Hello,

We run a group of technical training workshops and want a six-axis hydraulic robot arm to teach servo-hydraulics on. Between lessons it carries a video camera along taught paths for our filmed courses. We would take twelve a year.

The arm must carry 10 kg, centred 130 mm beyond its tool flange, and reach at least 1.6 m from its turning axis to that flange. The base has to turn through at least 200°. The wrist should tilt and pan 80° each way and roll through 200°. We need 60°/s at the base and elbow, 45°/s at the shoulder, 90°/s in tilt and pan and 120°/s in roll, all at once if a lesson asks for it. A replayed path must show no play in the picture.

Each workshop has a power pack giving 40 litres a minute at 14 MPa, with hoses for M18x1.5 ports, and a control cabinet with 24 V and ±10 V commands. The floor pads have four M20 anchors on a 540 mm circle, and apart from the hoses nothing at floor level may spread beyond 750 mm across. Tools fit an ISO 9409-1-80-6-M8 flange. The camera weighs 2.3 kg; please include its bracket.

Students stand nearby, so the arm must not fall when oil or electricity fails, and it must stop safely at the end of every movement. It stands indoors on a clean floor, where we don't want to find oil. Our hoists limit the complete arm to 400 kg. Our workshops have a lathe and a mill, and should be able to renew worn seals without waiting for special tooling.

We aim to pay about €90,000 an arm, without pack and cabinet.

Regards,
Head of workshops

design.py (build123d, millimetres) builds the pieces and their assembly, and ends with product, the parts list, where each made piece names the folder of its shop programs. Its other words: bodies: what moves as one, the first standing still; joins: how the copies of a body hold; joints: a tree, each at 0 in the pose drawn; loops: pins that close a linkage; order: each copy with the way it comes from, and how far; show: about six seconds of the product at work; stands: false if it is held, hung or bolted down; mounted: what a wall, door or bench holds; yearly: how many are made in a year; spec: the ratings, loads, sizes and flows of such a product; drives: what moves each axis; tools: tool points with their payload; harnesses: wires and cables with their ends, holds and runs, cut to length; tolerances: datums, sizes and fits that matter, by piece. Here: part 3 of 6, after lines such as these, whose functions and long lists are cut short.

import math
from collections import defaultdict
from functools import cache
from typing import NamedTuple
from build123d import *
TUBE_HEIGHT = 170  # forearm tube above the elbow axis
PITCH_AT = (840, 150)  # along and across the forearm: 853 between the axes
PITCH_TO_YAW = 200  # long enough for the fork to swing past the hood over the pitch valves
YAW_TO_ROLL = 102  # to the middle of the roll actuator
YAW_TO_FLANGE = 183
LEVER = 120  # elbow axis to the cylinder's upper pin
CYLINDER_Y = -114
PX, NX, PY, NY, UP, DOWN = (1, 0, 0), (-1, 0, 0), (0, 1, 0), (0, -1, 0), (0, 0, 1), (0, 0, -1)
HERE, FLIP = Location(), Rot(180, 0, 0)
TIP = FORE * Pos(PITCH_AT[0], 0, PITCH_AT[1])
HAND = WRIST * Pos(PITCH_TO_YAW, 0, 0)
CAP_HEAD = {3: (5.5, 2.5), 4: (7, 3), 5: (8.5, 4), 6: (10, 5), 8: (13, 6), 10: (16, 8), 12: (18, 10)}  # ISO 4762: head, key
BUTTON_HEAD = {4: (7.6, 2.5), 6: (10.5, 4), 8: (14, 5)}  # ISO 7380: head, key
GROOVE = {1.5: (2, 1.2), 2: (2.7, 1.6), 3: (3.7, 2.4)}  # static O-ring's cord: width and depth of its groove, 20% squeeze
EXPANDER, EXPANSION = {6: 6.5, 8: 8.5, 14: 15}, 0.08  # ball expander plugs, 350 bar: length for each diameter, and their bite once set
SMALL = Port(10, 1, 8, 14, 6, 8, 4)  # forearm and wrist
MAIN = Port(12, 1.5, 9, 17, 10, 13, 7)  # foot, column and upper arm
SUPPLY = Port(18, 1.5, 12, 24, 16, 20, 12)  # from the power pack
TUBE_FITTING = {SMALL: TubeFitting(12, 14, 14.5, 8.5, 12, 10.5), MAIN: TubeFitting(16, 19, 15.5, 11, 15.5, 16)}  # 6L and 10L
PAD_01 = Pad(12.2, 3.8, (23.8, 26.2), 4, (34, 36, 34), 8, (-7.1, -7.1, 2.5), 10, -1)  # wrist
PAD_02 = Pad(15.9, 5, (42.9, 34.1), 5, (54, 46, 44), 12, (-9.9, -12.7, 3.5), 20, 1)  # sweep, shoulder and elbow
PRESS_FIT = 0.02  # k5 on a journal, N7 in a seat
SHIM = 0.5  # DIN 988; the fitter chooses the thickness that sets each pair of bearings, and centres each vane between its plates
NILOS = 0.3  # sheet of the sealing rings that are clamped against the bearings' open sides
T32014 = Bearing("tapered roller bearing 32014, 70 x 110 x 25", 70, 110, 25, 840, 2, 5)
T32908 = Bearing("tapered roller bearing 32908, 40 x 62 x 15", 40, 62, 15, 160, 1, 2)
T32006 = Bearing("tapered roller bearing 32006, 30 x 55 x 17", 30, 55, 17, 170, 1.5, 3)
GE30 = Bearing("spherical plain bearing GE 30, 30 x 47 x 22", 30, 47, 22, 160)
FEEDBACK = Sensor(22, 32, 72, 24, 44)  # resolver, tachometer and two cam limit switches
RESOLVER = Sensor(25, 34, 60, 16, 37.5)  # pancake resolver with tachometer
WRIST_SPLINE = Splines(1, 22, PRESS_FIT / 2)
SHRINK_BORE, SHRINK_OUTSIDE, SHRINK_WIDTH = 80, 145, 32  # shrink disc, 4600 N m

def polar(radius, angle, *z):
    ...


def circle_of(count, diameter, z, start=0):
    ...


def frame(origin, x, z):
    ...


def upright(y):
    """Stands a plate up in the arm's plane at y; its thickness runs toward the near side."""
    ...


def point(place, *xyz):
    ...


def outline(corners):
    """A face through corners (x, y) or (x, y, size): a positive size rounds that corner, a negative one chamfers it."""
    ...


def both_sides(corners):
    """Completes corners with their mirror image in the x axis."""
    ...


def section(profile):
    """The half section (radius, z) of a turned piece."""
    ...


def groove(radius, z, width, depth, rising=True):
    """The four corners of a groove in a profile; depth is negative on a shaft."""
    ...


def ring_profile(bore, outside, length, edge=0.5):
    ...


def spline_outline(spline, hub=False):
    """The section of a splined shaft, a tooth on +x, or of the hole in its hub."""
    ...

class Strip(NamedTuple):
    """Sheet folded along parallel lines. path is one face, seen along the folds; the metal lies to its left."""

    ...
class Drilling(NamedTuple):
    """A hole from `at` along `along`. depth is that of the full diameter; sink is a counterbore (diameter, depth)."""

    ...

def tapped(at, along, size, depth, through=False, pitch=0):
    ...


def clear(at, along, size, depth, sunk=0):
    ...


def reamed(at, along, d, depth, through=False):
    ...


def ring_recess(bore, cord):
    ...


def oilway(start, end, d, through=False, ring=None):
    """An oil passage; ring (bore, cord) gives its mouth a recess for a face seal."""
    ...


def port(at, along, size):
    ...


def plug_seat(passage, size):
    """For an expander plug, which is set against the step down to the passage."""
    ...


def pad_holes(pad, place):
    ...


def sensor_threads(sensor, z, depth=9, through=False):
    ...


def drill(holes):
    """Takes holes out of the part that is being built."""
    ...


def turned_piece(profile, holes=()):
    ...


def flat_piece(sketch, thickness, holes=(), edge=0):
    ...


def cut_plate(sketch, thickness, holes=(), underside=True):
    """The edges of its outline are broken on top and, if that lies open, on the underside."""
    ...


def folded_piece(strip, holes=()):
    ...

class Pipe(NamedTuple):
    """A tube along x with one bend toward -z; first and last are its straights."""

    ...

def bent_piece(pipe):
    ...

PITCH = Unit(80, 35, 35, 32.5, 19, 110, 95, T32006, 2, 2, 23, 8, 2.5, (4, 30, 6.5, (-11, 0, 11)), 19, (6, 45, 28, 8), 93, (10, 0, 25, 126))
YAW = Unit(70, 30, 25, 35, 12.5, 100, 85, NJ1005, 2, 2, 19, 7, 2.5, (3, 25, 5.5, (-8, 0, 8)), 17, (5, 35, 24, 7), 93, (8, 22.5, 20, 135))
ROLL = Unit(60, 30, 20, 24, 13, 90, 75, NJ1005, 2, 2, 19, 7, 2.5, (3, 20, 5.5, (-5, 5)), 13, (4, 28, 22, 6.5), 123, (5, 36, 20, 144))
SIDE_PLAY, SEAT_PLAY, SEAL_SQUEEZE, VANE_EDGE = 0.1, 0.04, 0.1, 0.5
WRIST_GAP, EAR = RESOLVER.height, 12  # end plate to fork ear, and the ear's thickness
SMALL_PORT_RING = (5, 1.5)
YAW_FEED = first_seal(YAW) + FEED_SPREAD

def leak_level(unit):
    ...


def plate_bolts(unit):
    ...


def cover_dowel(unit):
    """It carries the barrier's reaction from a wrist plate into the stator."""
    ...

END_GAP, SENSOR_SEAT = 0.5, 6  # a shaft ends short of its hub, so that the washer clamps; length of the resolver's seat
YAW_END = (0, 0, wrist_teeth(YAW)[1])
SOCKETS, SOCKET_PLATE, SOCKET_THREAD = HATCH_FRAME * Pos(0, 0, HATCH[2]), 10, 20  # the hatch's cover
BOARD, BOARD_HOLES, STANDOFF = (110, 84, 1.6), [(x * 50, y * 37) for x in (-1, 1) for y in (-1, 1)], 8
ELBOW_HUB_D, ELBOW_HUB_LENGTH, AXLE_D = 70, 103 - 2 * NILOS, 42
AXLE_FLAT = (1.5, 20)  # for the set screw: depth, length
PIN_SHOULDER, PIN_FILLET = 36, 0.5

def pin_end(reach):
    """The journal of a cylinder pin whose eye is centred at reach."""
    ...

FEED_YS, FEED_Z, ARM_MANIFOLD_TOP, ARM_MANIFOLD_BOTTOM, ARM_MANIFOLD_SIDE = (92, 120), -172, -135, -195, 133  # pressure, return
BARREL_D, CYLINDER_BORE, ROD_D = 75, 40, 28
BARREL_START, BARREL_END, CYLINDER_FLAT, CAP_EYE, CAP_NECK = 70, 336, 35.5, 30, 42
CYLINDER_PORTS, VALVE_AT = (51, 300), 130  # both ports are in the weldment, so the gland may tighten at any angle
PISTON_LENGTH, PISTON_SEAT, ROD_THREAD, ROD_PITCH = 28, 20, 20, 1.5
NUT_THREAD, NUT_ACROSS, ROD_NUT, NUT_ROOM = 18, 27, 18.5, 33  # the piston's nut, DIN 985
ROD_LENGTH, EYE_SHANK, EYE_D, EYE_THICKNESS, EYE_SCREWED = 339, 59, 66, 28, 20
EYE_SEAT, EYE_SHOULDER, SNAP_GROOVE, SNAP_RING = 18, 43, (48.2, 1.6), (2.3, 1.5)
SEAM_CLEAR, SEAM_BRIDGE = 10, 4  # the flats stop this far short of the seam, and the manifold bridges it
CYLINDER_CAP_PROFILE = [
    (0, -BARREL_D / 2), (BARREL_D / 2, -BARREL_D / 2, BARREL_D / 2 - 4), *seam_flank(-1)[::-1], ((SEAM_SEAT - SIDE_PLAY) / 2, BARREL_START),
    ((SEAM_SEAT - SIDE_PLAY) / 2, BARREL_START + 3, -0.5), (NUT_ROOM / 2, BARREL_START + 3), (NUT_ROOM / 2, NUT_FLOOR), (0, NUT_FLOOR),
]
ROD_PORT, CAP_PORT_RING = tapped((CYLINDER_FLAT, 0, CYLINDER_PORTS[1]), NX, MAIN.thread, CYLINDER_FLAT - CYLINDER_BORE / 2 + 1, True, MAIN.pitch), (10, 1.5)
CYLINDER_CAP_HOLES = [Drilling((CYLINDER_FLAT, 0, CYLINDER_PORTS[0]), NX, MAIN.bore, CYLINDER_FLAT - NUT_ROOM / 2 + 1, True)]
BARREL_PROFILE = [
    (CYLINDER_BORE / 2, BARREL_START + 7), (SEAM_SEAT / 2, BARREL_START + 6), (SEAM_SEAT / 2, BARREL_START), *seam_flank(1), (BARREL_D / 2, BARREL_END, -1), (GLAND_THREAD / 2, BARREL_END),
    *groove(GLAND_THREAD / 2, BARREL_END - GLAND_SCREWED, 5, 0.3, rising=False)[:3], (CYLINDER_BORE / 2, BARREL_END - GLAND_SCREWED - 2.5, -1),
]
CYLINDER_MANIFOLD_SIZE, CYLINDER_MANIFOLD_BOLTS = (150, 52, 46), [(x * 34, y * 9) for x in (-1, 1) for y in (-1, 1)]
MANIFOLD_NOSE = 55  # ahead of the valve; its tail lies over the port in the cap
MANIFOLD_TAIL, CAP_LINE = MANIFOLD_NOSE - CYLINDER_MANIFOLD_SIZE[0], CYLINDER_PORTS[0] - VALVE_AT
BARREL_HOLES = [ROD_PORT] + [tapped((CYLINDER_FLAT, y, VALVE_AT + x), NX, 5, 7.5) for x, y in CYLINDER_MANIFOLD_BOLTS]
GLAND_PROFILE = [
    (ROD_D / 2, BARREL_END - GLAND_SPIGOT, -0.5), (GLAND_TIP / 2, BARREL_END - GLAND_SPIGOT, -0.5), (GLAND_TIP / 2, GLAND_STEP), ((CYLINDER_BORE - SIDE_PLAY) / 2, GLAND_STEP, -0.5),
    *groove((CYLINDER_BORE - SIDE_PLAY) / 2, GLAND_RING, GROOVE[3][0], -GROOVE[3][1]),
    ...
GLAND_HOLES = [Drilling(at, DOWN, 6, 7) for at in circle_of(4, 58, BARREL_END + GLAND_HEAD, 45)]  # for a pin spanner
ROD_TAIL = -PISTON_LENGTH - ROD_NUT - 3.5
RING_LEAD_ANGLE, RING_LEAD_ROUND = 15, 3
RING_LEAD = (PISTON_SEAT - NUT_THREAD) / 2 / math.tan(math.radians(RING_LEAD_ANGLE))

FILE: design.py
ROD_PROFILE = [
    (0, ROD_TAIL), (NUT_THREAD / 2, ROD_TAIL, -1), *groove(NUT_THREAD / 2, 1.5 - PISTON_LENGTH, 3, -1.2),
    (PISTON_SEAT / 2, 3 - PISTON_LENGTH + RING_LEAD, RING_LEAD_ROUND), (PISTON_SEAT / 2, 0),
    ((ROD_D - SIDE_PLAY) / 2, 0, -1), ((ROD_D - SIDE_PLAY) / 2, ROD_LENGTH, -1),
    *groove(ROD_THREAD / 2, ROD_LENGTH + 1.5, 3, -1.2)[1:], (ROD_THREAD / 2, ROD_LENGTH + EYE_SCREWED, -1), (0, ROD_LENGTH + EYE_SCREWED),
]
PISTON_SEAL, PISTON_GUIDE, PISTON_RING = (-8, 5, 4), (-19, 8, 1.5), -8  # place, width, depth; the O-ring on the rod
PISTON_D = CYLINDER_BORE - SIDE_PLAY
PISTON_PROFILE = [
    ((PISTON_SEAT + SEAT_PLAY) / 2, -PISTON_LENGTH, -0.5), (PISTON_D / 2, -PISTON_LENGTH, -1),
    *[c for z, width, depth in (PISTON_GUIDE, PISTON_SEAL) for c in groove(PISTON_D / 2, z, width, -depth)],
    (PISTON_D / 2, 0, -1), ((PISTON_SEAT + SEAT_PLAY) / 2, 0, -0.5), *groove((PISTON_SEAT + SEAT_PLAY) / 2, PISTON_RING, *GROOVE[2], rising=False),
]
ROD_EYE_HOLES = [tapped((-EYE_SHANK, 0, EYE_THICKNESS / 2), PX, ROD_THREAD, EYE_SCREWED + 2.5, pitch=ROD_PITCH)]

CYLINDER_PAD = Pos(0, 0, CYLINDER_MANIFOLD_SIZE[2])
LINE_LEVEL, CYLINDER_FEEDS = TUBE_FITTING[MAIN].level, [(-PAD_02.circle / 2, 10), (PAD_02.circle / 2, 36)]  # pressure, return
CYLINDER_LINES = [oilway((end, 0, LINE_LEVEL), (math.copysign(PAD_02.circle / 2, end), 0, LINE_LEVEL), 6) for end in (MANIFOLD_TAIL, MANIFOLD_NOSE)]
CYLINDER_LINE_PLUG, CYLINDER_LINE_PORT = plug_seat(CYLINDER_LINES[0], 8), port(CYLINDER_LINES[1].at, NX, MAIN)
CYLINDER_FEED_PORTS = [port((0, CYLINDER_MANIFOLD_SIZE[1] / 2, z), NY, MAIN) for _, z in CYLINDER_FEEDS]
CYLINDER_MANIFOLD_SCREWS = [clear((*at, CYLINDER_MANIFOLD_SIZE[2]), DOWN, 5, CYLINDER_MANIFOLD_SIZE[2], sunk=12) for at in CYLINDER_MANIFOLD_BOLTS]
CYLINDER_MANIFOLD_HOLES = [
    *CYLINDER_MANIFOLD_SCREWS, *CYLINDER_LINES, CYLINDER_LINE_PLUG, CYLINDER_LINE_PORT, *CYLINDER_FEED_PORTS, *pad_holes(PAD_02, CYLINDER_PAD),
    oilway((CAP_LINE, 0, 0), (CAP_LINE, 0, LINE_LEVEL), 5.5, ring=CAP_PORT_RING),
    *[oilway((x * PAD_02.circle / 2, 0, CYLINDER_MANIFOLD_SIZE[2]), (x * PAD_02.circle / 2, 0, LINE_LEVEL), PAD_02.port) for x in (-1, 1)],
    *[oilway((0, y, CYLINDER_MANIFOLD_SIZE[2]), (0, y, z), PAD_02.port) for y, z in CYLINDER_FEEDS],
    *[oilway(h.at, (0, y, z), 6) for h, (y, z) in zip(CYLINDER_FEED_PORTS, CYLINDER_FEEDS)],
]
CYLINDER_TUBE_LENGTH = CYLINDER_PORTS[1] - VALVE_AT - MANIFOLD_NOSE - TUBE_FITTING[MAIN].coupling - TUBE_FITTING[MAIN].banjo
CAP_FLAT, BARREL_FLAT = (-BARREL_D / 2, BARREL_START - SEAM_CLEAR), (BARREL_START + SEAM_CLEAR, CYLINDER_PORTS[1] + 12)


def top_flat(height, start, end):
    """Mills a flat on the +x side of the round part that is being built."""
    add(Solid.make_box(BARREL_D, 2 * BARREL_D, end - start, Plane((height, -BARREL_D, start))), mode=Mode.SUBTRACT)


def eye_bore(middle):
    """Bores the eye of the part that is being built; middle is the plane through the bearing's centre, its z pointing away from the arm."""
    for d, start, length in ((EYE_SHOULDER, -BARREL_D, BARREL_D), (GE30.seat, -EYE_SEAT / 2, BARREL_D), (SNAP_GROOVE[0], EYE_SEAT / 2, SNAP_GROOVE[1])):
        add(Solid.make_cylinder(d / 2, length, middle.offset(start)), mode=Mode.SUBTRACT)


def make_cylinder_cap():
    with BuildPart() as cap:
        revolve(section(CYLINDER_CAP_PROFILE), Axis.Z)
        with Locations(*[(0, side * (CAP_EYE + BARREL_D) / 2, CAP_NECK) for side in (-1, 1)]):
            Box(2 * BARREL_D, BARREL_D, 2 * BARREL_D, align=(Align.CENTER, Align.CENTER, Align.MAX), mode=Mode.SUBTRACT)
        eye_bore(Plane.ZX)
        top_flat(CYLINDER_FLAT, *CAP_FLAT)
        drill(CYLINDER_CAP_HOLES)
    return cap.part


def make_barrel():
    with BuildPart() as barrel:
        revolve(section(BARREL_PROFILE), Axis.Z)
        top_flat(CYLINDER_FLAT, *BARREL_FLAT)
        drill(BARREL_HOLES)
    return barrel.part


def make_gland():
    return turned_piece(GLAND_PROFILE, GLAND_HOLES)


def make_piston_rod():
    return turned_piece(ROD_PROFILE)


def make_piston():
    return turned_piece(PISTON_PROFILE)


def rod_eye_outline():
    with BuildSketch() as side:
        Circle(EYE_D / 2)
        Rectangle(EYE_SHANK, 32, align=(Align.MAX, Align.CENTER))
        fillet(side.vertices().filter_by_position(Axis.X, -EYE_D / 2, 0), 12)
    return side.sketch


def make_rod_eye():
    with BuildPart() as eye:
        extrude(rod_eye_outline(), EYE_THICKNESS, dir=UP)
        chamfer([e for face in eye.faces().filter_by(Axis.Z) for e in face.edges()], 1)
        eye_bore(Plane.XY.offset(EYE_THICKNESS / 2))
        drill(ROD_EYE_HOLES)
    return eye.part


def cylinder_manifold_outline():
    return outline(both_sides([(x, CYLINDER_MANIFOLD_SIZE[1] / 2, 4) for x in (MANIFOLD_NOSE, MANIFOLD_TAIL)]))


def make_cylinder_manifold():
    with BuildPart() as manifold:
        extrude(cylinder_manifold_outline(), CYLINDER_MANIFOLD_SIZE[2], dir=UP)
        with Locations((BARREL_START - VALVE_AT, 0)):
            Box(2 * SEAM_CLEAR, BARREL_D, 2 * SEAM_BRIDGE, mode=Mode.SUBTRACT)
        drill(CYLINDER_MANIFOLD_HOLES)
    return manifold.part


def make_cylinder_tube():
    return turned_piece(ring_profile(MAIN.bore, MAIN.tube, CYLINDER_TUBE_LENGTH, 0))


# ---------------------------------------------------------------- forearm: two plates, a deck, and a tube held above it
PLATE_IN, ELBOW_PLATE, PLATE_TOP, FOREARM_DECK = ELBOW_HUB_LENGTH / 2 + SHIM + NILOS, 20, 78, 12
PLATE_OUT, DECK_LEVEL = PLATE_IN + ELBOW_PLATE, PLATE_TOP + FOREARM_DECK
ELBOW_PLATE_OUTLINE = [(-125, -65, 6), (203, -65, 30), (338, 58, 12), (330, PLATE_TOP, 10), (-125, PLATE_TOP, 2)]
BEARING_RELIEF = (T32908.outside - 6, T32908.width + T32908.room)
PLATE_BOLTS, PLATE_DOWEL = (-100, -45, 20, 60, 100, 160, 290), 40
PIN_PILOT, PIN_FLANGE, PIN_BOLT_CIRCLE, PIN_FLANGE_THICKNESS = 40, 78, 58, 10
ELBOW_PLATE_HOLES = [tapped((x, PLATE_TOP, ELBOW_PLATE / 2), NY, 8, 19) for x in PLATE_BOLTS] + [reamed((PLATE_DOWEL, PLATE_TOP, ELBOW_PLATE / 2), NY, 6, 10)]
STAYS, STAY_D = [(-105, -20), (225, -12), (312, 56)], 32  # posts that tie the two plates together against the cylinder's offset pull
STAY_PROFILE = [(0, 0), (STAY_D / 2, 0, -1), (STAY_D / 2, 2 * PLATE_IN, -1), (0, 2 * PLATE_IN)]
STAY_THREADS = [tapped((0, 0, 0), UP, 10, 24), tapped((0, 0, 2 * PLATE_IN), DOWN, 10, 24)]
NEAR_STAY_SCREWS, FAR_STAY_SCREWS = ([clear((*at, z), along, 10, ELBOW_PLATE, sunk=10) for at in STAYS] for z, along in ((ELBOW_PLATE, DOWN), (0, UP)))
GREASE_HOLE = tapped((0, 0, ELBOW_PLATE), DOWN, 6, ELBOW_PLATE - BEARING_RELIEF[1], True)
FAR_GREASE_HOLE = tapped((0, ELBOW_PLATE_OUTLINE[0][1], 5.2), PY, 6, 7)._replace(depth=38)  # up to the room behind the bearing
NEAR_PLATE_HOLES = [*ELBOW_PLATE_HOLES, *NEAR_STAY_SCREWS, GREASE_HOLE, *[tapped((LEVER + x, y, z), DOWN, 8, ELBOW_PLATE, True) for x, y, z in circle_of(6, PIN_BOLT_CIRCLE, ELBOW_PLATE)]]
LEAD_HOLE = (-78, 30, 16)  # the elbow sensor's lead goes through the far plate and up through the deck
ELBOW_SENSOR = FLIP * Rot(0, 0, 20)  # its cable points at that hole
FAR_PLATE_HOLES = [
    *ELBOW_PLATE_HOLES, *FAR_STAY_SCREWS, FAR_GREASE_HOLE, *[h.moved(ELBOW_SENSOR) for h in sensor_threads(FEEDBACK, 0)],
    Drilling((*LEAD_HOLE[:2], ELBOW_PLATE), DOWN, LEAD_HOLE[2], ELBOW_PLATE, True),
]
AXLE_HALF, AXLE_MIDDLE = PLATE_IN + T32908.width, ELBOW_HUB_LENGTH / 2 - END_GAP
AXLE_PROFILE = [
    (0, -AXLE_HALF + 2), (T32908.journal / 2, -AXLE_HALF + 2, -1), (T32908.journal / 2, -AXLE_MIDDLE),
    *[((AXLE_D - SEAT_PLAY) / 2, end * AXLE_MIDDLE, -0.3) for end in (-1, 1)], (T32908.journal / 2, AXLE_MIDDLE), (T32908.journal / 2, AXLE_HALF, -1), (FEEDBACK.journal / 2, AXLE_HALF),
    (FEEDBACK.journal / 2, PLATE_OUT + FEEDBACK.height, -1), (0, PLATE_OUT + FEEDBACK.height),
]
PIN_END, PIN_THREAD = pin_end(-CYLINDER_Y - PLATE_OUT)
CYLINDER_PIN_PROFILE = [
    (0, 2 - ELBOW_PLATE), ((PIN_PILOT - SEAT_PLAY) / 2, 2 - ELBOW_PLATE, -1), ((PIN_PILOT - SEAT_PLAY) / 2, 0), (PIN_FLANGE / 2, 0, -0.5),
    (PIN_FLANGE / 2, PIN_FLANGE_THICKNESS, -2), (PIN_SHOULDER / 2, PIN_FLANGE_THICKNESS, 3), *PIN_END,
]
PIN_BOLTS = [clear(at, DOWN, 8, PIN_FLANGE_THICKNESS) for at in circle_of(6, PIN_BOLT_CIRCLE, PIN_FLANGE_THICKNESS)]

TUBE_STOCK, TUBE_D, SLEEVE_D, COLLAR_D = (76.1, 5), 75.5, 100, 92  # cold-drawn EN 10305-1 tube, ground outside to fit its seats
TUBE_BORE = TUBE_STOCK[0] - 2 * TUBE_STOCK[1]
TUBE_WALL = (TUBE_D - TUBE_BORE) / 2
BOX_REAR, BOX_END, BOX_TOP, BLOCK_AT, BLOCK = -228, 10, 222, -26, 34
CLAMP_AT, CLAMP_LENGTH, CLAMP_HALF, CLAMP_SLIT = 190, 90, 57, 3
NECK, COLLAR_LENGTH, COLLAR_FLOOR = 68, 64, 14  # pitch axis to the collar
COLLAR_AT = PITCH_AT[0] - NECK - COLLAR_LENGTH
TUBE_LENGTH = PITCH_AT[0] - NECK - COLLAR_FLOOR - BLOCK_AT

# The rear block carries the tube and closes the box; its ear takes the oil from the elbow hoses.
EAR_END, EAR_BOTTOM, EAR_TOP, GALLERY = 133, 104, 140, 116
BLOCK_OUTLINE = [
    (-PLATE_OUT, DECK_LEVEL), (PLATE_OUT, DECK_LEVEL), (PLATE_OUT + 14, EAR_BOTTOM, 10), (EAR_END, EAR_BOTTOM, -2), (EAR_END, EAR_TOP, -2),
    (PLATE_OUT, EAR_TOP, 10), (PLATE_OUT, BOX_TOP, 4), (-PLATE_OUT, BOX_TOP, 4),
]
BLOCK_LINES = list(zip(FEED_YS, (60, 36), (12, 25)))  # outer port, inner port, depth in the block
BLOCK_INLETS = [port((outer, EAR_TOP, z), NY, SMALL) for outer, _, z in BLOCK_LINES]
BLOCK_OUTLETS = [port((inner, GALLERY, 0), UP, SMALL) for _, inner, _ in BLOCK_LINES]
BLOCK_GALLERIES = [oilway((EAR_END, GALLERY, z), (inner, GALLERY, z), 7) for _, inner, z in BLOCK_LINES]
BLOCK_PLUGS = [plug_seat(gallery, 8) for gallery in BLOCK_GALLERIES]
BLOCK_TIE, BLOCK_TOP_TIE = tapped((EAR_END, 131, 10), NX, 4, 5), tapped((30, BOX_TOP, 10), NY, 4, 5)
BLOCK_BOLTS, BOX_END_BOLTS, CLAMP_BOLTS = (-40, 14), (-40, 40), [(y, z) for y in (-36, 36) for z in (20, 70)]
BLOCK_HOLES = [
    *BLOCK_INLETS, *BLOCK_OUTLETS, *BLOCK_GALLERIES, *BLOCK_PLUGS, BLOCK_TIE, BLOCK_TOP_TIE,
    *[Drilling(h.at, h.along, SMALL.bore, EAR_TOP - GALLERY) for h in BLOCK_INLETS],
    *[Drilling(h.at, h.along, SMALL.bore, line[2]) for h, line in zip(BLOCK_OUTLETS, BLOCK_LINES)],
    *[tapped((y, DECK_LEVEL, BLOCK / 2), PY, 8, 16) for y in BLOCK_BOLTS],
]
CLAMP_OUTLINE = [(-CLAMP_HALF, DECK_LEVEL), (CLAMP_HALF, DECK_LEVEL), (CLAMP_HALF, BOX_TOP, 4), (-CLAMP_HALF, BOX_TOP, 14)]
CLAMP_SCREWS = [clear((47, BOX_TOP, z), NY, 8, BOX_TOP - TUBE_HEIGHT, sunk=20) for z in (20, 70)]
CLAMP_SIDE_THREADS = [tapped((-CLAMP_HALF, y, z), PX, 6, 13.5) for y, z in ((160, 22), (110, 10))]
CLAMP_HOLES = [
    *CLAMP_SCREWS, *CLAMP_SIDE_THREADS, *[tapped((h.at[0], TUBE_HEIGHT, h.at[2]), NY, 8, 21) for h in CLAMP_SCREWS],
    *[tapped((y, DECK_LEVEL, z), PY, 8, 16) for y, z in CLAMP_BOLTS],
]
SLEEVE_PROFILE = ring_profile(TUBE_D, SLEEVE_D, CLAMP_AT - BLOCK_AT - BLOCK, 1)

BOX_COVER = Strip([(-PLATE_OUT, PLATE_TOP - 4), (-PLATE_OUT, BOX_TOP), (PLATE_OUT, BOX_TOP), (PLATE_OUT, PLATE_TOP - 4)], 1.5, 2, BLOCK_AT - BOX_REAR)
BOX_MIDDLE, BOX_SCREW_SPREAD, BOX_SOCKET_AT = (BLOCK_AT + BOX_REAR) / 2, (-70, 55), -140
BOX_SIDE_SCREWS = [((side * PLATE_OUT, PLATE_TOP + FOREARM_DECK / 2, z), (-side, 0, 0)) for side in (-1, 1) for z in BOX_SCREW_SPREAD]
BOX_TOP_SCREWS = [((y, BOX_TOP, BOX_REAR + BOX_END / 2 - BOX_MIDDLE), NY) for y in BOX_END_BOLTS]
BOX_SCREWS = [clear(tuple(Vector(at) - Vector(along) * BOX_COVER.thickness), along, 4, BOX_COVER.thickness) for at, along in BOX_SIDE_SCREWS + BOX_TOP_SCREWS]
BOX_SOCKET = Drilling((0, BOX_TOP + BOX_COVER.thickness, BOX_SOCKET_AT - BOX_MIDDLE), NY, SOCKET_THREAD + 0.4, BOX_COVER.thickness, True)
BOX_END_OUTLINE = [(-PLATE_OUT, DECK_LEVEL), (PLATE_OUT, DECK_LEVEL), (PLATE_OUT, BOX_TOP, 3), (-PLATE_OUT, BOX_TOP, 3)]
BOX_END_TIE = tapped((0, 150, 0), UP, 4, BOX_END, True)
BOX_END_HOLES = [BOX_END_TIE, *[h for y in BOX_END_BOLTS for h in (tapped((y, DECK_LEVEL, BOX_END / 2), PY, 5, 10), tapped((y, BOX_TOP, BOX_END / 2), NY, 4, 9))]]

BOX_BOARD = Pos(-157, 0, 0)
DECK_OUTLINE = both_sides([(302, PLATE_OUT, 6), (BOX_REAR, PLATE_OUT, 2)])
DECK_SCREWS = [clear((x, side * (PLATE_IN + ELBOW_PLATE / 2), FOREARM_DECK), DOWN, 8, FOREARM_DECK, sunk=7) for x in PLATE_BOLTS for side in (-1, 1)]
DECK_PINS = [reamed((PLATE_DOWEL, side * (PLATE_IN + ELBOW_PLATE / 2), FOREARM_DECK), DOWN, 6, FOREARM_DECK, True) for side in (-1, 1)]
DECK_BLOCK_SCREWS = [clear((BLOCK_AT + BLOCK / 2, y, 0), UP, 8, FOREARM_DECK) for y in BLOCK_BOLTS] + [clear((CLAMP_AT + z, y, 0), UP, 8, FOREARM_DECK) for y, z in CLAMP_BOLTS]
DECK_END_SCREWS = [clear((BOX_REAR + BOX_END / 2, y, 0), UP, 5, FOREARM_DECK) for y in BOX_END_BOLTS]
DECK_STANDOFFS = [tapped((*at, FOREARM_DECK), DOWN, 3, 7).moved(BOX_BOARD) for at in BOARD_HOLES]
DECK_TIE = tapped((-70, -30, FOREARM_DECK), DOWN, 4, 6)
FOREARM_DECK_HOLES = [
    *DECK_SCREWS, *DECK_PINS, *DECK_BLOCK_SCREWS, *DECK_END_SCREWS, *DECK_STANDOFFS, DECK_TIE,
    Drilling((LEAD_HOLE[0], 10, FOREARM_DECK), DOWN, LEAD_HOLE[2], FOREARM_DECK, True),
    *[tapped((BOX_MIDDLE + z, side * PLATE_OUT, FOREARM_DECK / 2), (0, -side, 0), 4, 9) for side in (-1, 1) for z in BOX_SCREW_SPREAD],
]

COLLAR_PROFILE = [
    (TUBE_D / 2, 0, -1), (COLLAR_D / 2 - 3, 0), (COLLAR_D / 2, 10), (COLLAR_D / 2, COLLAR_LENGTH, -2), (0, COLLAR_LENGTH),
    (0, COLLAR_LENGTH - COLLAR_FLOOR), (TUBE_D / 2, COLLAR_LENGTH - COLLAR_FLOOR),
]
NECK_BOLTS, COLLAR_SCREWS_AT = [(y * 20, z * 14) for y in (-1, 1) for z in (-1, 1)], (18, 36)
NECK_LINES = [(side * 4.5, -side * 12) for side in (1, -1)]  # pressure, return
COLLAR_WAYS = [Drilling((*at, COLLAR_LENGTH), DOWN, 18, COLLAR_FLOOR, True) for at in NECK_LINES]
COLLAR_BOLTS = [clear((*at, COLLAR_LENGTH - COLLAR_FLOOR), UP, 8, COLLAR_FLOOR) for at in NECK_BOLTS]
COLLAR_SCREWS = [clear(polar(COLLAR_D / 2, a, z), polar(-1, a, 0), 5, 9, sunk=3) for a in range(0, 360, 90) for z in COLLAR_SCREWS_AT]
GROMMET_AT, GROMMET_HOLE = 670, 16  # the wrist's wires leave the tube on its far side
TUBE_HOLES = [tapped(polar(TUBE_D / 2, a, COLLAR_AT + z - BLOCK_AT), polar(-1, a, 0), 5, TUBE_WALL + 1, True) for a in range(0, 360, 90) for z in COLLAR_SCREWS_AT]
TUBE_HOLES += [Drilling((TUBE_D / 2, 0, GROMMET_AT - BLOCK_AT), NX, GROMMET_HOLE, TUBE_WALL + 2, True)]


def elbow_plate(inside, bore_at, bore, holes):
    """inside: the plane of its inner face, where the elbow bearing goes in."""
    with BuildPart() as plate:
        extrude(outline(ELBOW_PLATE_OUTLINE), ELBOW_PLATE, dir=UP)
        chamfer([e for face in plate.faces().filter_by(Axis.Z) for e in face.edges()], 1)
        for d, depth in ((T32908.seat, T32908.width), BEARING_RELIEF):
            with BuildSketch(inside):
                Circle(d / 2)
            extrude(amount=-depth, mode=Mode.SUBTRACT)
        with Locations((bore_at, 0)):
            Hole(bore / 2)
        drill(holes)
    return plate.part


def make_near_elbow_plate():
    return elbow_plate(Plane.YX, LEVER, PIN_PILOT, NEAR_PLATE_HOLES)


def make_far_elbow_plate():
    return elbow_plate(Plane.XY.offset(ELBOW_PLATE), 0, FEEDBACK.sleeve + 2, FAR_PLATE_HOLES)


def make_plate_stay():
    return turned_piece(STAY_PROFILE, STAY_THREADS)


def make_elbow_axle():
    with BuildPart() as axle:
        revolve(section(AXLE_PROFILE), Axis.Z)
        top_flat(AXLE_D / 2 - AXLE_FLAT[0], -AXLE_FLAT[1] / 2, AXLE_FLAT[1] / 2)
    return axle.part


def make_cylinder_pin():
    return turned_piece(CYLINDER_PIN_PROFILE, PIN_BOLTS + PIN_THREAD)


def make_forearm_deck():
    return cut_plate(outline(DECK_OUTLINE), FOREARM_DECK, FOREARM_DECK_HOLES)


def round_tube(corners):
    with BuildSketch() as end:
        add(outline(corners))
        with Locations((0, TUBE_HEIGHT)):
            Circle(TUBE_D / 2, mode=Mode.SUBTRACT)
    return end.sketch


def make_rear_block():
    return flat_piece(round_tube(BLOCK_OUTLINE), BLOCK, BLOCK_HOLES)


def make_tube_clamp():
    with BuildPart() as clamp:
        extrude(round_tube(CLAMP_OUTLINE), CLAMP_LENGTH, dir=UP)
        with Locations((0, TUBE_HEIGHT)):
            Box(2 * CLAMP_HALF, CLAMP_SLIT, CLAMP_LENGTH, align=(Align.MIN, Align.CENTER, Align.MIN), mode=Mode.SUBTRACT)
        drill(CLAMP_HOLES)
    return clamp.part


def make_tube_sleeve():
    return turned_piece(SLEEVE_PROFILE)


def make_forearm_tube():
    return turned_piece(ring_profile(TUBE_BORE, TUBE_D - SEAT_PLAY, TUBE_LENGTH, 0), TUBE_HOLES)


def make_wrist_collar():
    return turned_piece(COLLAR_PROFILE, COLLAR_BOLTS + COLLAR_WAYS + COLLAR_SCREWS)


def make_box_end():
    return flat_piece(outline(BOX_END_OUTLINE), BOX_END, BOX_END_HOLES)


def make_box_cover():
    return folded_piece(BOX_COVER, [*BOX_SCREWS, BOX_SOCKET])


# ---------------------------------------------------------------- wrist: each stator is also a link and its valve's manifold
PITCH_UNIT = TIP * frame((0, 0, 0), UP, PY)
YAW_UNIT = HAND * Rot(0, 180, 0)
ROLL_UNIT = HAND * frame((YAW_TO_ROLL, 0, 0), PY, PX)
BLEND = 9.5  # inside corners of the stators
PITCH_FORK, YAW_FORK = PITCH.face + WRIST_GAP, YAW.face + WRIST_GAP  # half the width inside each fork

PORT_OFFSET, FEED_OFFSET, HOSE_OFFSET = PAD_01.circle / 2, 8, 12
PITCH_PAD, YAW_PAD, ROLL_PAD = (frame((x, 0, 0), NY, PX) for x in (PITCH.outside / 2, YAW.outside / 2, ROLL.outside / 2 + 5))  # pressure is on +z in all three stators
DRAINS = {PITCH: (32, -35), YAW: (26, -34), ROLL: (36.5, 0)}  # each runs through its stator, across a return passage


def drain_ends(unit):
    """The end plates' flanges shut them."""
    return [oilway((*DRAINS[unit], end * unit.stator), (*DRAINS[unit], -end), 3.5, ring=SMALL_PORT_RING) for end in (1, -1)]


def drain_links(unit):
    """From inside each end's O-ring to the plate's leak groove."""
    radius, floor = math.hypot(*DRAINS[unit]), unit.stator - ring_recess(*SMALL_PORT_RING)[1]
    links = [oilway((*DRAINS[unit], end * floor), (*[v * unit.bore / 2 / radius for v in DRAINS[unit]], end * leak_level(unit)), 2, through=True) for end in (-1, 1)]
    return [link._replace(at=tuple(Vector(link.at) - 1.5 * Vector(link.along)), depth=link.depth + 3) for link in links]


def stator_holes(unit, pad, gallery):
    """Threads and dowels for both end plates and the valve; the drain; P and T down to their galleries, A and B to either side of the barrier."""
    top = pad.position.X
    cover = [*[tapped((*h.at[:2], unit.stator), DOWN, 6, 15.5) for h in plate_bolts(unit)], reamed((*cover_dowel(unit).at[:2], unit.stator), DOWN, 6, 9)]
    holes = cover + [h.moved(FLIP) for h in cover] + pad_holes(PAD_01, pad) + drain_ends(unit) + drain_links(unit)
    for side in (-1, 1):
        y = unit.barrier + 3.5
        line = oilway((top, side * PORT_OFFSET, 0), (math.sqrt((unit.bore / 2 - 1) ** 2 - y * y), side * y, 0), 3, through=True)
        holes += [
            oilway((top, 0, side * PORT_OFFSET), (gallery, 0, side * PORT_OFFSET), PAD_01.port),
            Drilling((top, side * PORT_OFFSET, 0), NX, PAD_01.port, 2),
            line._replace(depth=line.depth + 2),
        ]
    return holes


def stator_outline(unit, corners):
    with BuildSketch() as end:
        Circle(unit.outside / 2)
        add(outline(corners))
        fillet([v for v in end.vertices() if abs(math.hypot(v.X, v.Y) - unit.outside / 2) < 1e-3 and abs(v.Y) > 1], BLEND)
        Circle(unit.bore / 2, mode=Mode.SUBTRACT)
    return end.sketch


PITCH_TOP, PITCH_BOTTOM, PITCH_GALLERY, PITCH_RISER = PITCH.outside / 2, -42, 49, -52
PITCH_BODY = [(PITCH_BOTTOM, 0), (PITCH_BOTTOM, -NECK, -2), (PITCH_TOP, -NECK), (PITCH_TOP, 24, 6), (30, 36)]
TUBE_ABOVE_PITCH = TUBE_HEIGHT - PITCH_AT[1]
PITCH_INLETS = [port((TUBE_ABOVE_PITCH + up, -NECK, across), PY, SMALL)._replace(depth=NECK + PITCH_RISER + 1) for across, up in NECK_LINES]
PITCH_OUTLETS = [port((PITCH_BOTTOM, PITCH_RISER, side * HOSE_OFFSET), PX, SMALL) for side in (1, -1)]
PITCH_GALLERIES = [oilway((PITCH_GALLERY, -NECK, side * PORT_OFFSET), (PITCH_GALLERY, 0.4, side * PORT_OFFSET), 5) for side in (-1, 1)]
PITCH_PLUGS = [plug_seat(gallery, 6) for gallery in PITCH_GALLERIES]
PITCH_TIE = tapped((-16, -62, PITCH.stator), DOWN, 4, 6)
HOOD_BOLTS = [(-41, -18), (-41, 18)]
PITCH_STATOR_HOLES = [
    *stator_holes(PITCH, PITCH_PAD, PITCH_GALLERY), *PITCH_INLETS, *PITCH_OUTLETS, *PITCH_GALLERIES, *PITCH_PLUGS, PITCH_TIE,
    Drilling(PITCH_INLETS[1].at, PY, 4, NECK + DRAINS[PITCH][1]),
    *[oilway(h.at, (PITCH_GALLERY - 1, PITCH_RISER, math.copysign(PORT_OFFSET, h.at[2])), 7) for h in PITCH_OUTLETS],
    *[tapped((TUBE_ABOVE_PITCH + up, -NECK, across), PY, 8, 18) for across, up in NECK_BOLTS],
    *[tapped((PITCH_TOP, *at), NX, 4, 9) for at in HOOD_BOLTS],
]

YAW_BACK, YAW_WAIST, YAW_GALLERY, LEG_FRONT, LEG_END, LEG_INSIDE, LEG_LINE, LEG_PORT = YAW.outside / 2, 45, 44, 56, 94, 28, DRAINS[YAW][1], 83
YAW_BODY = both_sides([(YAW_BACK, LEG_INSIDE, BLEND), (LEG_END, LEG_INSIDE), (LEG_END, PITCH_FORK, -2), (LEG_FRONT, PITCH_FORK), (LEG_FRONT, YAW_WAIST, BLEND), (0, YAW_WAIST)])
YAW_GALLERIES = [oilway((YAW_GALLERY, -YAW_WAIST - 3, side * PORT_OFFSET), (YAW_GALLERY, 1, side * PORT_OFFSET), 4.5) for side in (-1, 1)]
LEG_GALLERIES = [oilway((LEG_END, LEG_LINE, side * FEED_OFFSET), (end, LEG_LINE, side * FEED_OFFSET), 5) for side, end in ((-1, DRAINS[YAW][0]), (1, YAW_GALLERY - 0.5))]
YAW_PLUGS = [plug_seat(gallery, 6) for gallery in LEG_GALLERIES] + [plug_seat(gallery._replace(sink=(8, 3.5)), 6) for gallery in YAW_GALLERIES]
LEG_BOLTS, LEG_DOWEL = [(x, z) for x in (64, 85) for z in (-22, 22)], 64
YAW_TIE = tapped((70, 44, YAW.stator), DOWN, 4, 6)
YAW_STATOR_HOLES = [
    *stator_holes(YAW, YAW_PAD, YAW_GALLERY), *YAW_GALLERIES, *LEG_GALLERIES, *YAW_PLUGS, YAW_TIE,
    *[oilway((LEG_PORT, -PITCH_FORK, side * FEED_OFFSET), (LEG_PORT, LEG_LINE, side * FEED_OFFSET), 3.5, ring=SMALL_PORT_RING) for side in (-1, 1)],
    *[oilway((YAW_BACK, 0, side * (PORT_OFFSET - 0.3)), (YAW.bore / 2 - 1.5, 0, side * (YAW_FEED + 1.5)), 2.5, through=True) for side in (-1, 1)],
    *[tapped((x, side * PITCH_FORK, z), (0, -side, 0), 6, 12) for side in (-1, 1) for x, z in LEG_BOLTS],
    *[reamed((LEG_DOWEL, side * PITCH_FORK, 0), (0, -side, 0), 6, 9) for side in (-1, 1)],
]

ROLL_GALLERY, ROLL_LEDGE, ROLL_BACK = 42, 33, -46
FLUTES, FLUTE_WIDTH, FLUTE_DEPTH = (-24, -8, 8, 24), 10, 3  # they leave ribs along the near side
ROLL_BODY = both_sides([(ROLL_PAD.position.X, ROLL_LEDGE), (28, ROLL_LEDGE, BLEND), (18, YAW_FORK), (-30, YAW_FORK), (ROLL_BACK, 34, 20)])
ROLL_INLETS = [port((ROLL_GALLERY, side * ROLL_LEDGE, 0), (0, -side, 0), SMALL) for side in (1, -1)]  # return, pressure
EAR_BOLTS = [(x * 11, z * 12) for x in (-1, 1) for z in (-1, 1)]
ROLL_STATOR_HOLES = [
    *stator_holes(ROLL, ROLL_PAD, ROLL_GALLERY), *ROLL_INLETS, oilway((ROLL_PAD.position.X, 0, -PORT_OFFSET), (*DRAINS[ROLL], -PORT_OFFSET), 2.5),
    *[oilway((*h.at[:2], side), (ROLL_GALLERY, 0, side * (PORT_OFFSET + 0.5)), 3) for h, side in zip(ROLL_INLETS, (-1, 1))],
    *[tapped((x, side * YAW_FORK, z), (0, -side, 0), 6, 12) for side in (-1, 1) for x, z in EAR_BOLTS],
    *[reamed((0, side * YAW_FORK, 0), (0, -side, 0), 6, 9) for side in (-1, 1)],
]

# The round manifold on the near pitch cheek takes the two looped hoses.
DOME_AT, DOME_D, DOME_HEIGHT, DOME_EDGE, DOME_FLAT, DOME_LEVEL = 72, 108, 22, 14, 36, 11
DOME_PROFILE = [(0, 0), (DOME_D / 2, 0, -0.5), (DOME_D / 2, DOME_HEIGHT, DOME_EDGE), (0, DOME_HEIGHT)]
DOME_OUTLET = PITCH_TO_YAW - LEG_PORT - DOME_AT
DOME_PORTS = [port((-DOME_FLAT, side * HOSE_OFFSET, DOME_LEVEL), PX, SMALL) for side in (-1, 1)]  # pressure, return
DOME_SCREWS = [clear((18, side * 22, DOME_HEIGHT), DOWN, 6, DOME_HEIGHT, sunk=12) for side in (-1, 1)]
DOME_HOLES = [
    *DOME_PORTS, *DOME_SCREWS, *[oilway(h.at, (DOME_OUTLET, math.copysign(FEED_OFFSET, h.at[1]), DOME_LEVEL - 2), 6) for h in DOME_PORTS],
    *[oilway((DOME_OUTLET, side * FEED_OFFSET, 0), (DOME_OUTLET, side * FEED_OFFSET, DOME_LEVEL - 2), SMALL.bore, ring=SMALL_PORT_RING) for side in (-1, 1)],
]
PITCH_CHEEK_SCREWS = [clear((PITCH_TO_YAW - x, z, EAR), DOWN, 6, EAR, sunk=6.5) for x, z in LEG_BOLTS]
PITCH_CHEEK_DOWEL = reamed((PITCH_TO_YAW - LEG_DOWEL, 0, EAR), DOWN, 6, EAR, True)
PITCH_CHEEK_HOLES = [
    *PITCH_CHEEK_SCREWS, PITCH_CHEEK_DOWEL,
    *[tapped((DOME_AT + h.at[0], h.at[1], EAR), DOWN, 6, EAR, True) for h in DOME_SCREWS],
    *[Drilling((PITCH_TO_YAW - LEG_PORT, side * FEED_OFFSET, EAR), DOWN, SMALL.bore, EAR, True) for side in (-1, 1)],
]
YAW_EAR_HALF = 32
YAW_EAR_SCREWS = [clear((YAW_TO_ROLL + z, x, EAR), DOWN, 6, EAR, sunk=6.5) for x, z in EAR_BOLTS]
YAW_EAR_DOWEL = reamed((YAW_TO_ROLL, 0, EAR), DOWN, 6, EAR, True)
YAW_EAR_TIE = tapped((56, 20, EAR), DOWN, 4, EAR, True)
YAW_EAR_HOLES = [*YAW_EAR_SCREWS, YAW_EAR_DOWEL, YAW_EAR_TIE]
WASHER, BANJO_LEVEL = (36, 4), {MAIN: 12, SUPPLY: 16}
WASHER_PROFILE = ring_profile(8.5, *WASHER)
WRIST_SPACER_PROFILE = ring_profile(RESOLVER.bore + SIDE_PLAY, RESOLVER.sleeve, WRIST_GAP - NILOS)
SPACER_NOSE = ((T32006.bore - SEAT_PLAY) / 2, -2 * NILOS)  # it centres the pitch bearing's Nilos ring
PITCH_SPACER_PROFILE = [((RESOLVER.bore + SIDE_PLAY) / 2, SPACER_NOSE[1]), SPACER_NOSE, (SPACER_NOSE[0], 0), *ring_profile(RESOLVER.bore + SIDE_PLAY, 38, WRIST_GAP - NILOS)[1:]]
ROLL_TUBE_BEND = 15
ROLL_TUBE = Pipe(
    SMALL, math.hypot(YAW_TO_ROLL, ROLL_GALLERY) - TUBE_FITTING[SMALL].banjo - ROLL_TUBE_BEND, ROLL_TUBE_BEND, 90,
    YAW_END[2] + TUBE_FITTING[SMALL].level - ROLL_LEDGE - TUBE_FITTING[SMALL].coupling - ROLL_TUBE_BEND,
)

# Tool flange to ISO 9409-1-80-6-M8
FLANGE_BACK, FLANGE_FACE, FLANGE_D, FLANGE_RECESS, FLANGE_CIRCLE = ROLL.face + WRIST_GAP, YAW_TO_FLANGE - YAW_TO_ROLL, 100, 50, 80
FLANGE_RIM = FLANGE_FACE - 16
FLANGE_PROFILE = [
    (WRIST_SPLINE.bore, FLANGE_BACK, -0.5), (FLANGE_RECESS / 2, FLANGE_BACK), (FLANGE_RECESS / 2 + 6, FLANGE_RIM), (FLANGE_D / 2, FLANGE_RIM, -2), (FLANGE_D / 2, FLANGE_FACE, -1),
    (FLANGE_RECESS / 2, FLANGE_FACE, -0.5), (FLANGE_RECESS / 2, FLANGE_BACK + EAR), (WRIST_SPLINE.bore, FLANGE_BACK + EAR, -0.5),
]
FLANGE_THREADS = [tapped(at, DOWN, 8, FLANGE_FACE - FLANGE_RIM, True) for at in circle_of(6, FLANGE_CIRCLE, FLANGE_FACE, 30)]
FLANGE_HOLES = [*FLANGE_THREADS, reamed((-FLANGE_CIRCLE / 2, 0, FLANGE_FACE), DOWN, 8, FLANGE_FACE - FLANGE_RIM, True)]

TOOL = HAND * Pos(YAW_TO_FLANGE, 0, 0)
CAMERA_DROP, CAMERA_TILT, CAMERA_BOLTS = 80, 10, [(x, y) for x in (42, 72) for y in (-28, 28)]
CAMERA = Pos(0, 0, -CAMERA_DROP) * Rot(0, -CAMERA_TILT, 0)
BRACKET = Strip([(0, 36), (0, -CAMERA_DROP), point(CAMERA, 86, 0, 0)[::2]], 6, 9, FLANGE_D)
BRACKET_SCREWS = [clear((BRACKET.thickness, h.at[1], h.at[0]), NX, 8, BRACKET.thickness) for h in FLANGE_THREADS if abs(h.at[0]) > 1]
SPIGOT_STUB, SPIGOT_LENGTH = 20, 5.5  # a spigot and a dowel find the bracket its one place on the flange
SPIGOT_PROFILE = [
    (0, 0.5 - BRACKET.thickness), ((SPIGOT_STUB + 2 * PRESS_FIT) / 2, 0.5 - BRACKET.thickness, -0.5), ((SPIGOT_STUB + 2 * PRESS_FIT) / 2, 0),
    ((FLANGE_RECESS - SEAT_PLAY) / 2, 0), ((FLANGE_RECESS - SEAT_PLAY) / 2, SPIGOT_LENGTH, -1), (0, SPIGOT_LENGTH),
]
SPIGOT_SEAT, BRACKET_DOWEL = (reamed((0, 0, z), PX, d, BRACKET.thickness, True) for z, d in ((0, SPIGOT_STUB), (FLANGE_CIRCLE / 2, 8)))
CAMERA_SCREWS = [clear((*at, BRACKET.thickness), DOWN, 6, BRACKET.thickness).moved(upright(0).inverse() * CAMERA) for at in CAMERA_BOLTS]
BRACKET_RIB = [(BRACKET.thickness, 28), (BRACKET.thickness, 20 - CAMERA_DROP), *[point(CAMERA, x, 0, BRACKET.thickness + z)[::2] for x, z in ((20, 0), (80, 0), (80, 8))], (BRACKET.thickness + 8, 28)]

HOOD_TOP = 103
HOOD_OUTLINE = [(-60, 30), (48, 14), (63, 42, 10), (23, HOOD_TOP, 26), (-47, HOOD_TOP, 34), (-60, PITCH_TOP)]
HOOD_ROOM = [(-30, 30), (46, 24), (57, 43, 6), (21, HOOD_TOP - 3, 20), (-30, HOOD_TOP - 3, 14)]
HOOD_EDGE, HOOD_WALL, HOOD_NOTCH, HOOD_DIMPLE = 9, 3, (-16, 12), (-37, 72)
HOOD_SCREWS = [clear((x, HOOD_TOP, z), NY, 4, HOOD_TOP - PITCH_TOP, sunk=HOOD_TOP - PITCH_TOP - 8) for x, z in HOOD_BOLTS]


def stator(unit, sketch, holes):
    with BuildPart() as body:
        extrude(sketch, unit.stator, both=True)
        chamfer([e for e in body.edges().filter_by(GeomType.CIRCLE) if abs(e.radius - unit.bore / 2) < 1e-6], 1)
        drill(holes)
    return body.part


def roll_outline():
    with BuildSketch() as end:
        add(outline(ROLL_BODY))
        Circle(ROLL.bore / 2, mode=Mode.SUBTRACT)
    return end.sketch


def make_pitch_stator():
    return stator(PITCH, stator_outline(PITCH, PITCH_BODY), PITCH_STATOR_HOLES)


def make_yaw_stator():
    return stator(YAW, stator_outline(YAW, YAW_BODY), YAW_STATOR_HOLES)


def make_roll_stator():
    with BuildPart() as body:
        add(stator(ROLL, roll_outline(), ROLL_STATOR_HOLES))
        with Locations(*[(ROLL_BACK, y) for y in FLUTES]):
            Box(2 * FLUTE_DEPTH, FLUTE_WIDTH, 2 * ROLL.stator, mode=Mode.SUBTRACT)
    return body.part


def ear_outline(radius, reach, corner):
    with BuildSketch() as side:
        Circle(radius)
        add(outline(both_sides([(reach, radius, corner), (0, radius)])))
    return side.sketch


def pitch_cheek_outline():
    return ear_outline(PITCH.outside / 2, PITCH_TO_YAW - LEG_FRONT, 14)


def yaw_ear_outline():
    return ear_outline(YAW_EAR_HALF, YAW_TO_ROLL + ROLL.stator, 10)


EAR_EDGE = 1.5


def fork_ear(sketch, turn, holes):
    with BuildPart() as ear:
        extrude(sketch, EAR, dir=UP)
        chamfer(ear.edges().group_by(Axis.Z)[-1], EAR_EDGE)
        extrude(Rot(0, 0, turn) * spline_outline(WRIST_SPLINE, hub=True), EAR, dir=UP, mode=Mode.SUBTRACT)
        drill(holes)
    return ear.part


def make_pitch_cheek():
    return fork_ear(pitch_cheek_outline(), 90, PITCH_CHEEK_HOLES)


def make_yaw_ear():
    return fork_ear(yaw_ear_outline(), 0, YAW_EAR_HOLES)


def make_wrist_manifold():
    with BuildPart() as dome:
        revolve(section(DOME_PROFILE), Axis.Z)
        split(bisect_by=Plane.YZ.offset(-DOME_FLAT), keep=Keep.TOP)
        drill(DOME_HOLES)
    return dome.part


def make_end_washer():
    return turned_piece(WASHER_PROFILE)


def make_wrist_spacer():
    return turned_piece(WRIST_SPACER_PROFILE)


def make_pitch_spacer():
    return turned_piece(PITCH_SPACER_PROFILE)


def make_roll_tube():
    return bent_piece(ROLL_TUBE)


def make_tool_flange():
    with BuildPart() as flange:
        revolve(section(FLANGE_PROFILE), Axis.Z)
        extrude(spline_outline(WRIST_SPLINE, hub=True), FLANGE_FACE, dir=UP, mode=Mode.SUBTRACT)
        drill(FLANGE_HOLES)
    return flange.part


def make_camera_bracket():
    return folded_piece(BRACKET, [*BRACKET_SCREWS, *CAMERA_SCREWS, SPIGOT_SEAT, BRACKET_DOWEL])


def make_bracket_rib():
    return flat_piece(outline(BRACKET_RIB), BRACKET.thickness)


def make_bracket_spigot():
    return turned_piece(SPIGOT_PROFILE)


def make_valve_hood():
    """The rounded knuckle over the pitch valve."""
    with BuildPart() as hood:
        extrude(outline(HOOD_OUTLINE), PITCH.stator, both=True)
        fillet([e for face in hood.faces().filter_by(Axis.Z) for e in face.edges()], HOOD_EDGE)
        with BuildPart(mode=Mode.SUBTRACT) as room:
            extrude(outline(HOOD_ROOM), PITCH.stator - HOOD_WALL, both=True)
            fillet([e for face in room.faces().filter_by(Axis.Z) for e in face.edges()], HOOD_EDGE - HOOD_WALL - 1)
        with BuildSketch():
            Circle(PITCH_TOP + 1.5)
            Polygon((-NECK, 0), (38, 0), (38, 32), (26, PITCH_TOP), (-NECK, PITCH_TOP), align=None)
        extrude(amount=PITCH.face, both=True, mode=Mode.SUBTRACT)
        with BuildSketch():
            with Locations((HOOD_NOTCH[0], PITCH_TOP)):
                SlotOverall(4 * HOOD_NOTCH[1], HOOD_NOTCH[1], rotation=90)
        extrude(amount=-PITCH.face, mode=Mode.SUBTRACT)
        drill([*HOOD_SCREWS, Drilling((*HOOD_DIMPLE, PITCH.stator), DOWN, 5, 4, sink=(11, 1.5))])
    return hood.part


# ---------------------------------------------------------------- bought parts
BASE, HANGING = (Align.CENTER, Align.CENTER, Align.MIN), (Align.CENTER, Align.CENTER, Align.MAX)


def hexagon(across, z, height, mode=Mode.ADD, plane=Plane.XY):
    """Adds a hexagon to the part that is being built."""
    with BuildSketch(plane.offset(z)) as flats:
        RegularPolygon(across / 2, 6, major_radius=False)
    extrude(flats.sketch, height, mode=mode)


def stepped(*steps):
    """The profile of a solid round piece from (diameter, from z, to z) steps."""
    return [(0, steps[0][1]), *[(d / 2, z) for d, *ends in steps for z in ends], (0, steps[-1][2])]


@cache
def cap_screw(d, length):
    head, key = CAP_HEAD[d]
    with BuildPart() as screw:
        revolve(section([(0, -length), (d / 2, -length, -min(0.6, 0.12 * d)), (d / 2, 0), (head / 2, 0), (head / 2, d, -d / 10), (0, d)]), Axis.Z)
        hexagon(key, 0.45 * d, d, Mode.SUBTRACT)
    return screw.part


@cache
def button_screw(d, length):
    head, key = BUTTON_HEAD[d]
    with BuildPart() as screw:
        with BuildSketch(Plane.XZ):
            with BuildLine():
                Polyline((0.38 * d, 0.55 * d), (0, 0.55 * d), (0, -length), (0.4 * d, -length), (d / 2, 0.1 * d - length), (d / 2, 0), (head / 2, 0), (head / 2, 0.08 * d))
                ThreePointArc((head / 2, 0.08 * d), (0.38 * head, 0.37 * d), (0.38 * d, 0.55 * d))
            make_face()
        revolve(axis=Axis.Z)
        hexagon(key, 0.2 * d, d, Mode.SUBTRACT)
    return screw.part


@cache
def set_screw(d, length):
    with BuildPart() as screw:
        revolve(section([(0, -length), (d / 2, -length, -d / 10), (d / 2, 0), (0, 0)]), Axis.Z)
        hexagon(d / 2, -0.39 * d, d, Mode.SUBTRACT)
    return screw.part


@cache
def dowel(d, length):
    return turned_piece([(0, 0), (d / 2, 0, -d / 10), (d / 2, length, -d / 10), (0, length)])


@cache
def o_ring(bore, cord):
    with BuildPart() as ring:
        Torus((bore + cord) / 2, cord / 2)
    return ring.part


@cache
def plain_ring(bore, outside, width):
    return turned_piece(ring_profile(bore, outside, width, 0))


@cache
def expander_plug(d):
    """The sleeve with its ball driven home."""
    radius, ball = (d + EXPANSION) / 2, 0.35 * d
    return turned_piece([(0, -EXPANDER[d]), (radius, -EXPANDER[d], -0.2), (radius, 0), (ball, 0), (ball, -ball), (ball - 0.2, -ball), (ball - 0.2, -0.4, ball - 0.6), (0, -0.4)])


def rotary_cap(shaft, kind):
    width = kind.width - 2 * SIDE_PLAY
    return Pos(0, 0, -width / 2) * plain_ring(shaft - SIDE_PLAY, shaft - SIDE_PLAY + 2 * kind.cap, width)


SHOE_SPRING = (8.4, 15, 0.5, 1.3)  # DIN 137 A8: bore, outside, thickness, and its height as drawn; it stands 1.7 free and 1.1 fitted


def make_shoe_spring():
    bore, outside, thickness, height = SHOE_SPRING
    with BuildPart() as washer:
        with BuildSketch(Plane.XZ):
            with BuildLine():
                arcs = [ThreePointArc((-outside / 2, z), (0, z + height - thickness), (outside / 2, z)) for z in (0, thickness)]
                for end in (0, 1):
                    Line(arcs[0] @ end, arcs[1] @ end)
            make_face()
        extrude(amount=outside, both=True)
        Cylinder(outside / 2 - SIDE_PLAY, 4 * height, mode=Mode.INTERSECT)
        Hole(bore / 2)
    return washer.part


def make_shrink_disc():
    """Two thrust rings on a double cone, with their screws drawn up."""
    profile = ring_profile(SHRINK_BORE - PRESS_FIT, SHRINK_OUTSIDE, SHRINK_WIDTH, 1)
    profile[2:2] = groove(SHRINK_OUTSIDE / 2, SHRINK_WIDTH / 2, 4, -16)
    with BuildPart() as disc:
        revolve(section(profile), Axis.Z)
        with BuildSketch(Plane.XY.offset(SHRINK_WIDTH)):
            with PolarLocations(50, 7):
                RegularPolygon(13 / 2, 6, major_radius=False)
        extrude(amount=5.3)
    return disc.part


def make_snap_ring():
    with BuildSketch() as plan:
        Circle(SNAP_GROOVE[0] / 2)
        Circle(SNAP_GROOVE[0] / 2 - SNAP_RING[0], mode=Mode.SUBTRACT)
        Rectangle(SNAP_GROOVE[0], 6, align=(Align.MIN, Align.CENTER), mode=Mode.SUBTRACT)
    return flat_piece(plan.sketch, SNAP_RING[1])


SHIMS = {"Rotor shim": (70, 90), "Elbow shim": (40, 50), "Wrist shim": (25, 35)}


def raceway(bearing):
    return bearing.bore + round(0.35 * (bearing.outside - bearing.bore))


@cache
def inner_ring(bearing):
    profile, race = ring_profile(bearing.bore, raceway(bearing), bearing.width, 0.6), raceway(bearing) / 2
    if bearing is T32014:
        profile[1:2] = [(race + 3, 0), (race + 3, 0.9), (race, 0.9)]  # the rib behind the rollers
    return turned_piece(profile)


@cache
def outer_ring(bearing):
    """In one with its rolling elements and cage"""
    inner, rim, outer, width = raceway(bearing) / 2 + 0.1, bearing.outside / 2 - 4, bearing.outside / 2, bearing.width
    if bearing is GE30:
        return turned_piece([(inner, 2), (outer, 2, -0.6), (outer, width - 2, -0.6), (inner, width - 2)])
    cage = [(r, width + z) for r, ends in (((inner + 2 * rim) / 3, (-1, bearing.cage)), (inner + 1, (bearing.cage, -1))) for z in ends if bearing.cage]
    return turned_piece([(inner, 1), (rim, 1), (rim, 0), (outer, 0, -0.6), (outer, width, -0.6), (rim, width), (rim, width - 1), *cage, (inner, width - 1)])


@cache
def nilos_ring(bearing):
    """It lies on the inner ring at z = 0 and turns with it; its edge runs on the outer ring's face."""
    bore, land, edge = bearing.bore / 2 + 0.1, raceway(bearing) / 2 + 2, bearing.outside / 2 - 1.5
    return turned_piece([(bore, 0), (land, 0), (land + 1, 1 - NILOS), (edge - NILOS, 1 - NILOS), (edge - NILOS, 0.05), (edge, 0.05), (edge, 1), (land + 1, 1), (land, NILOS), (bore, NILOS)])
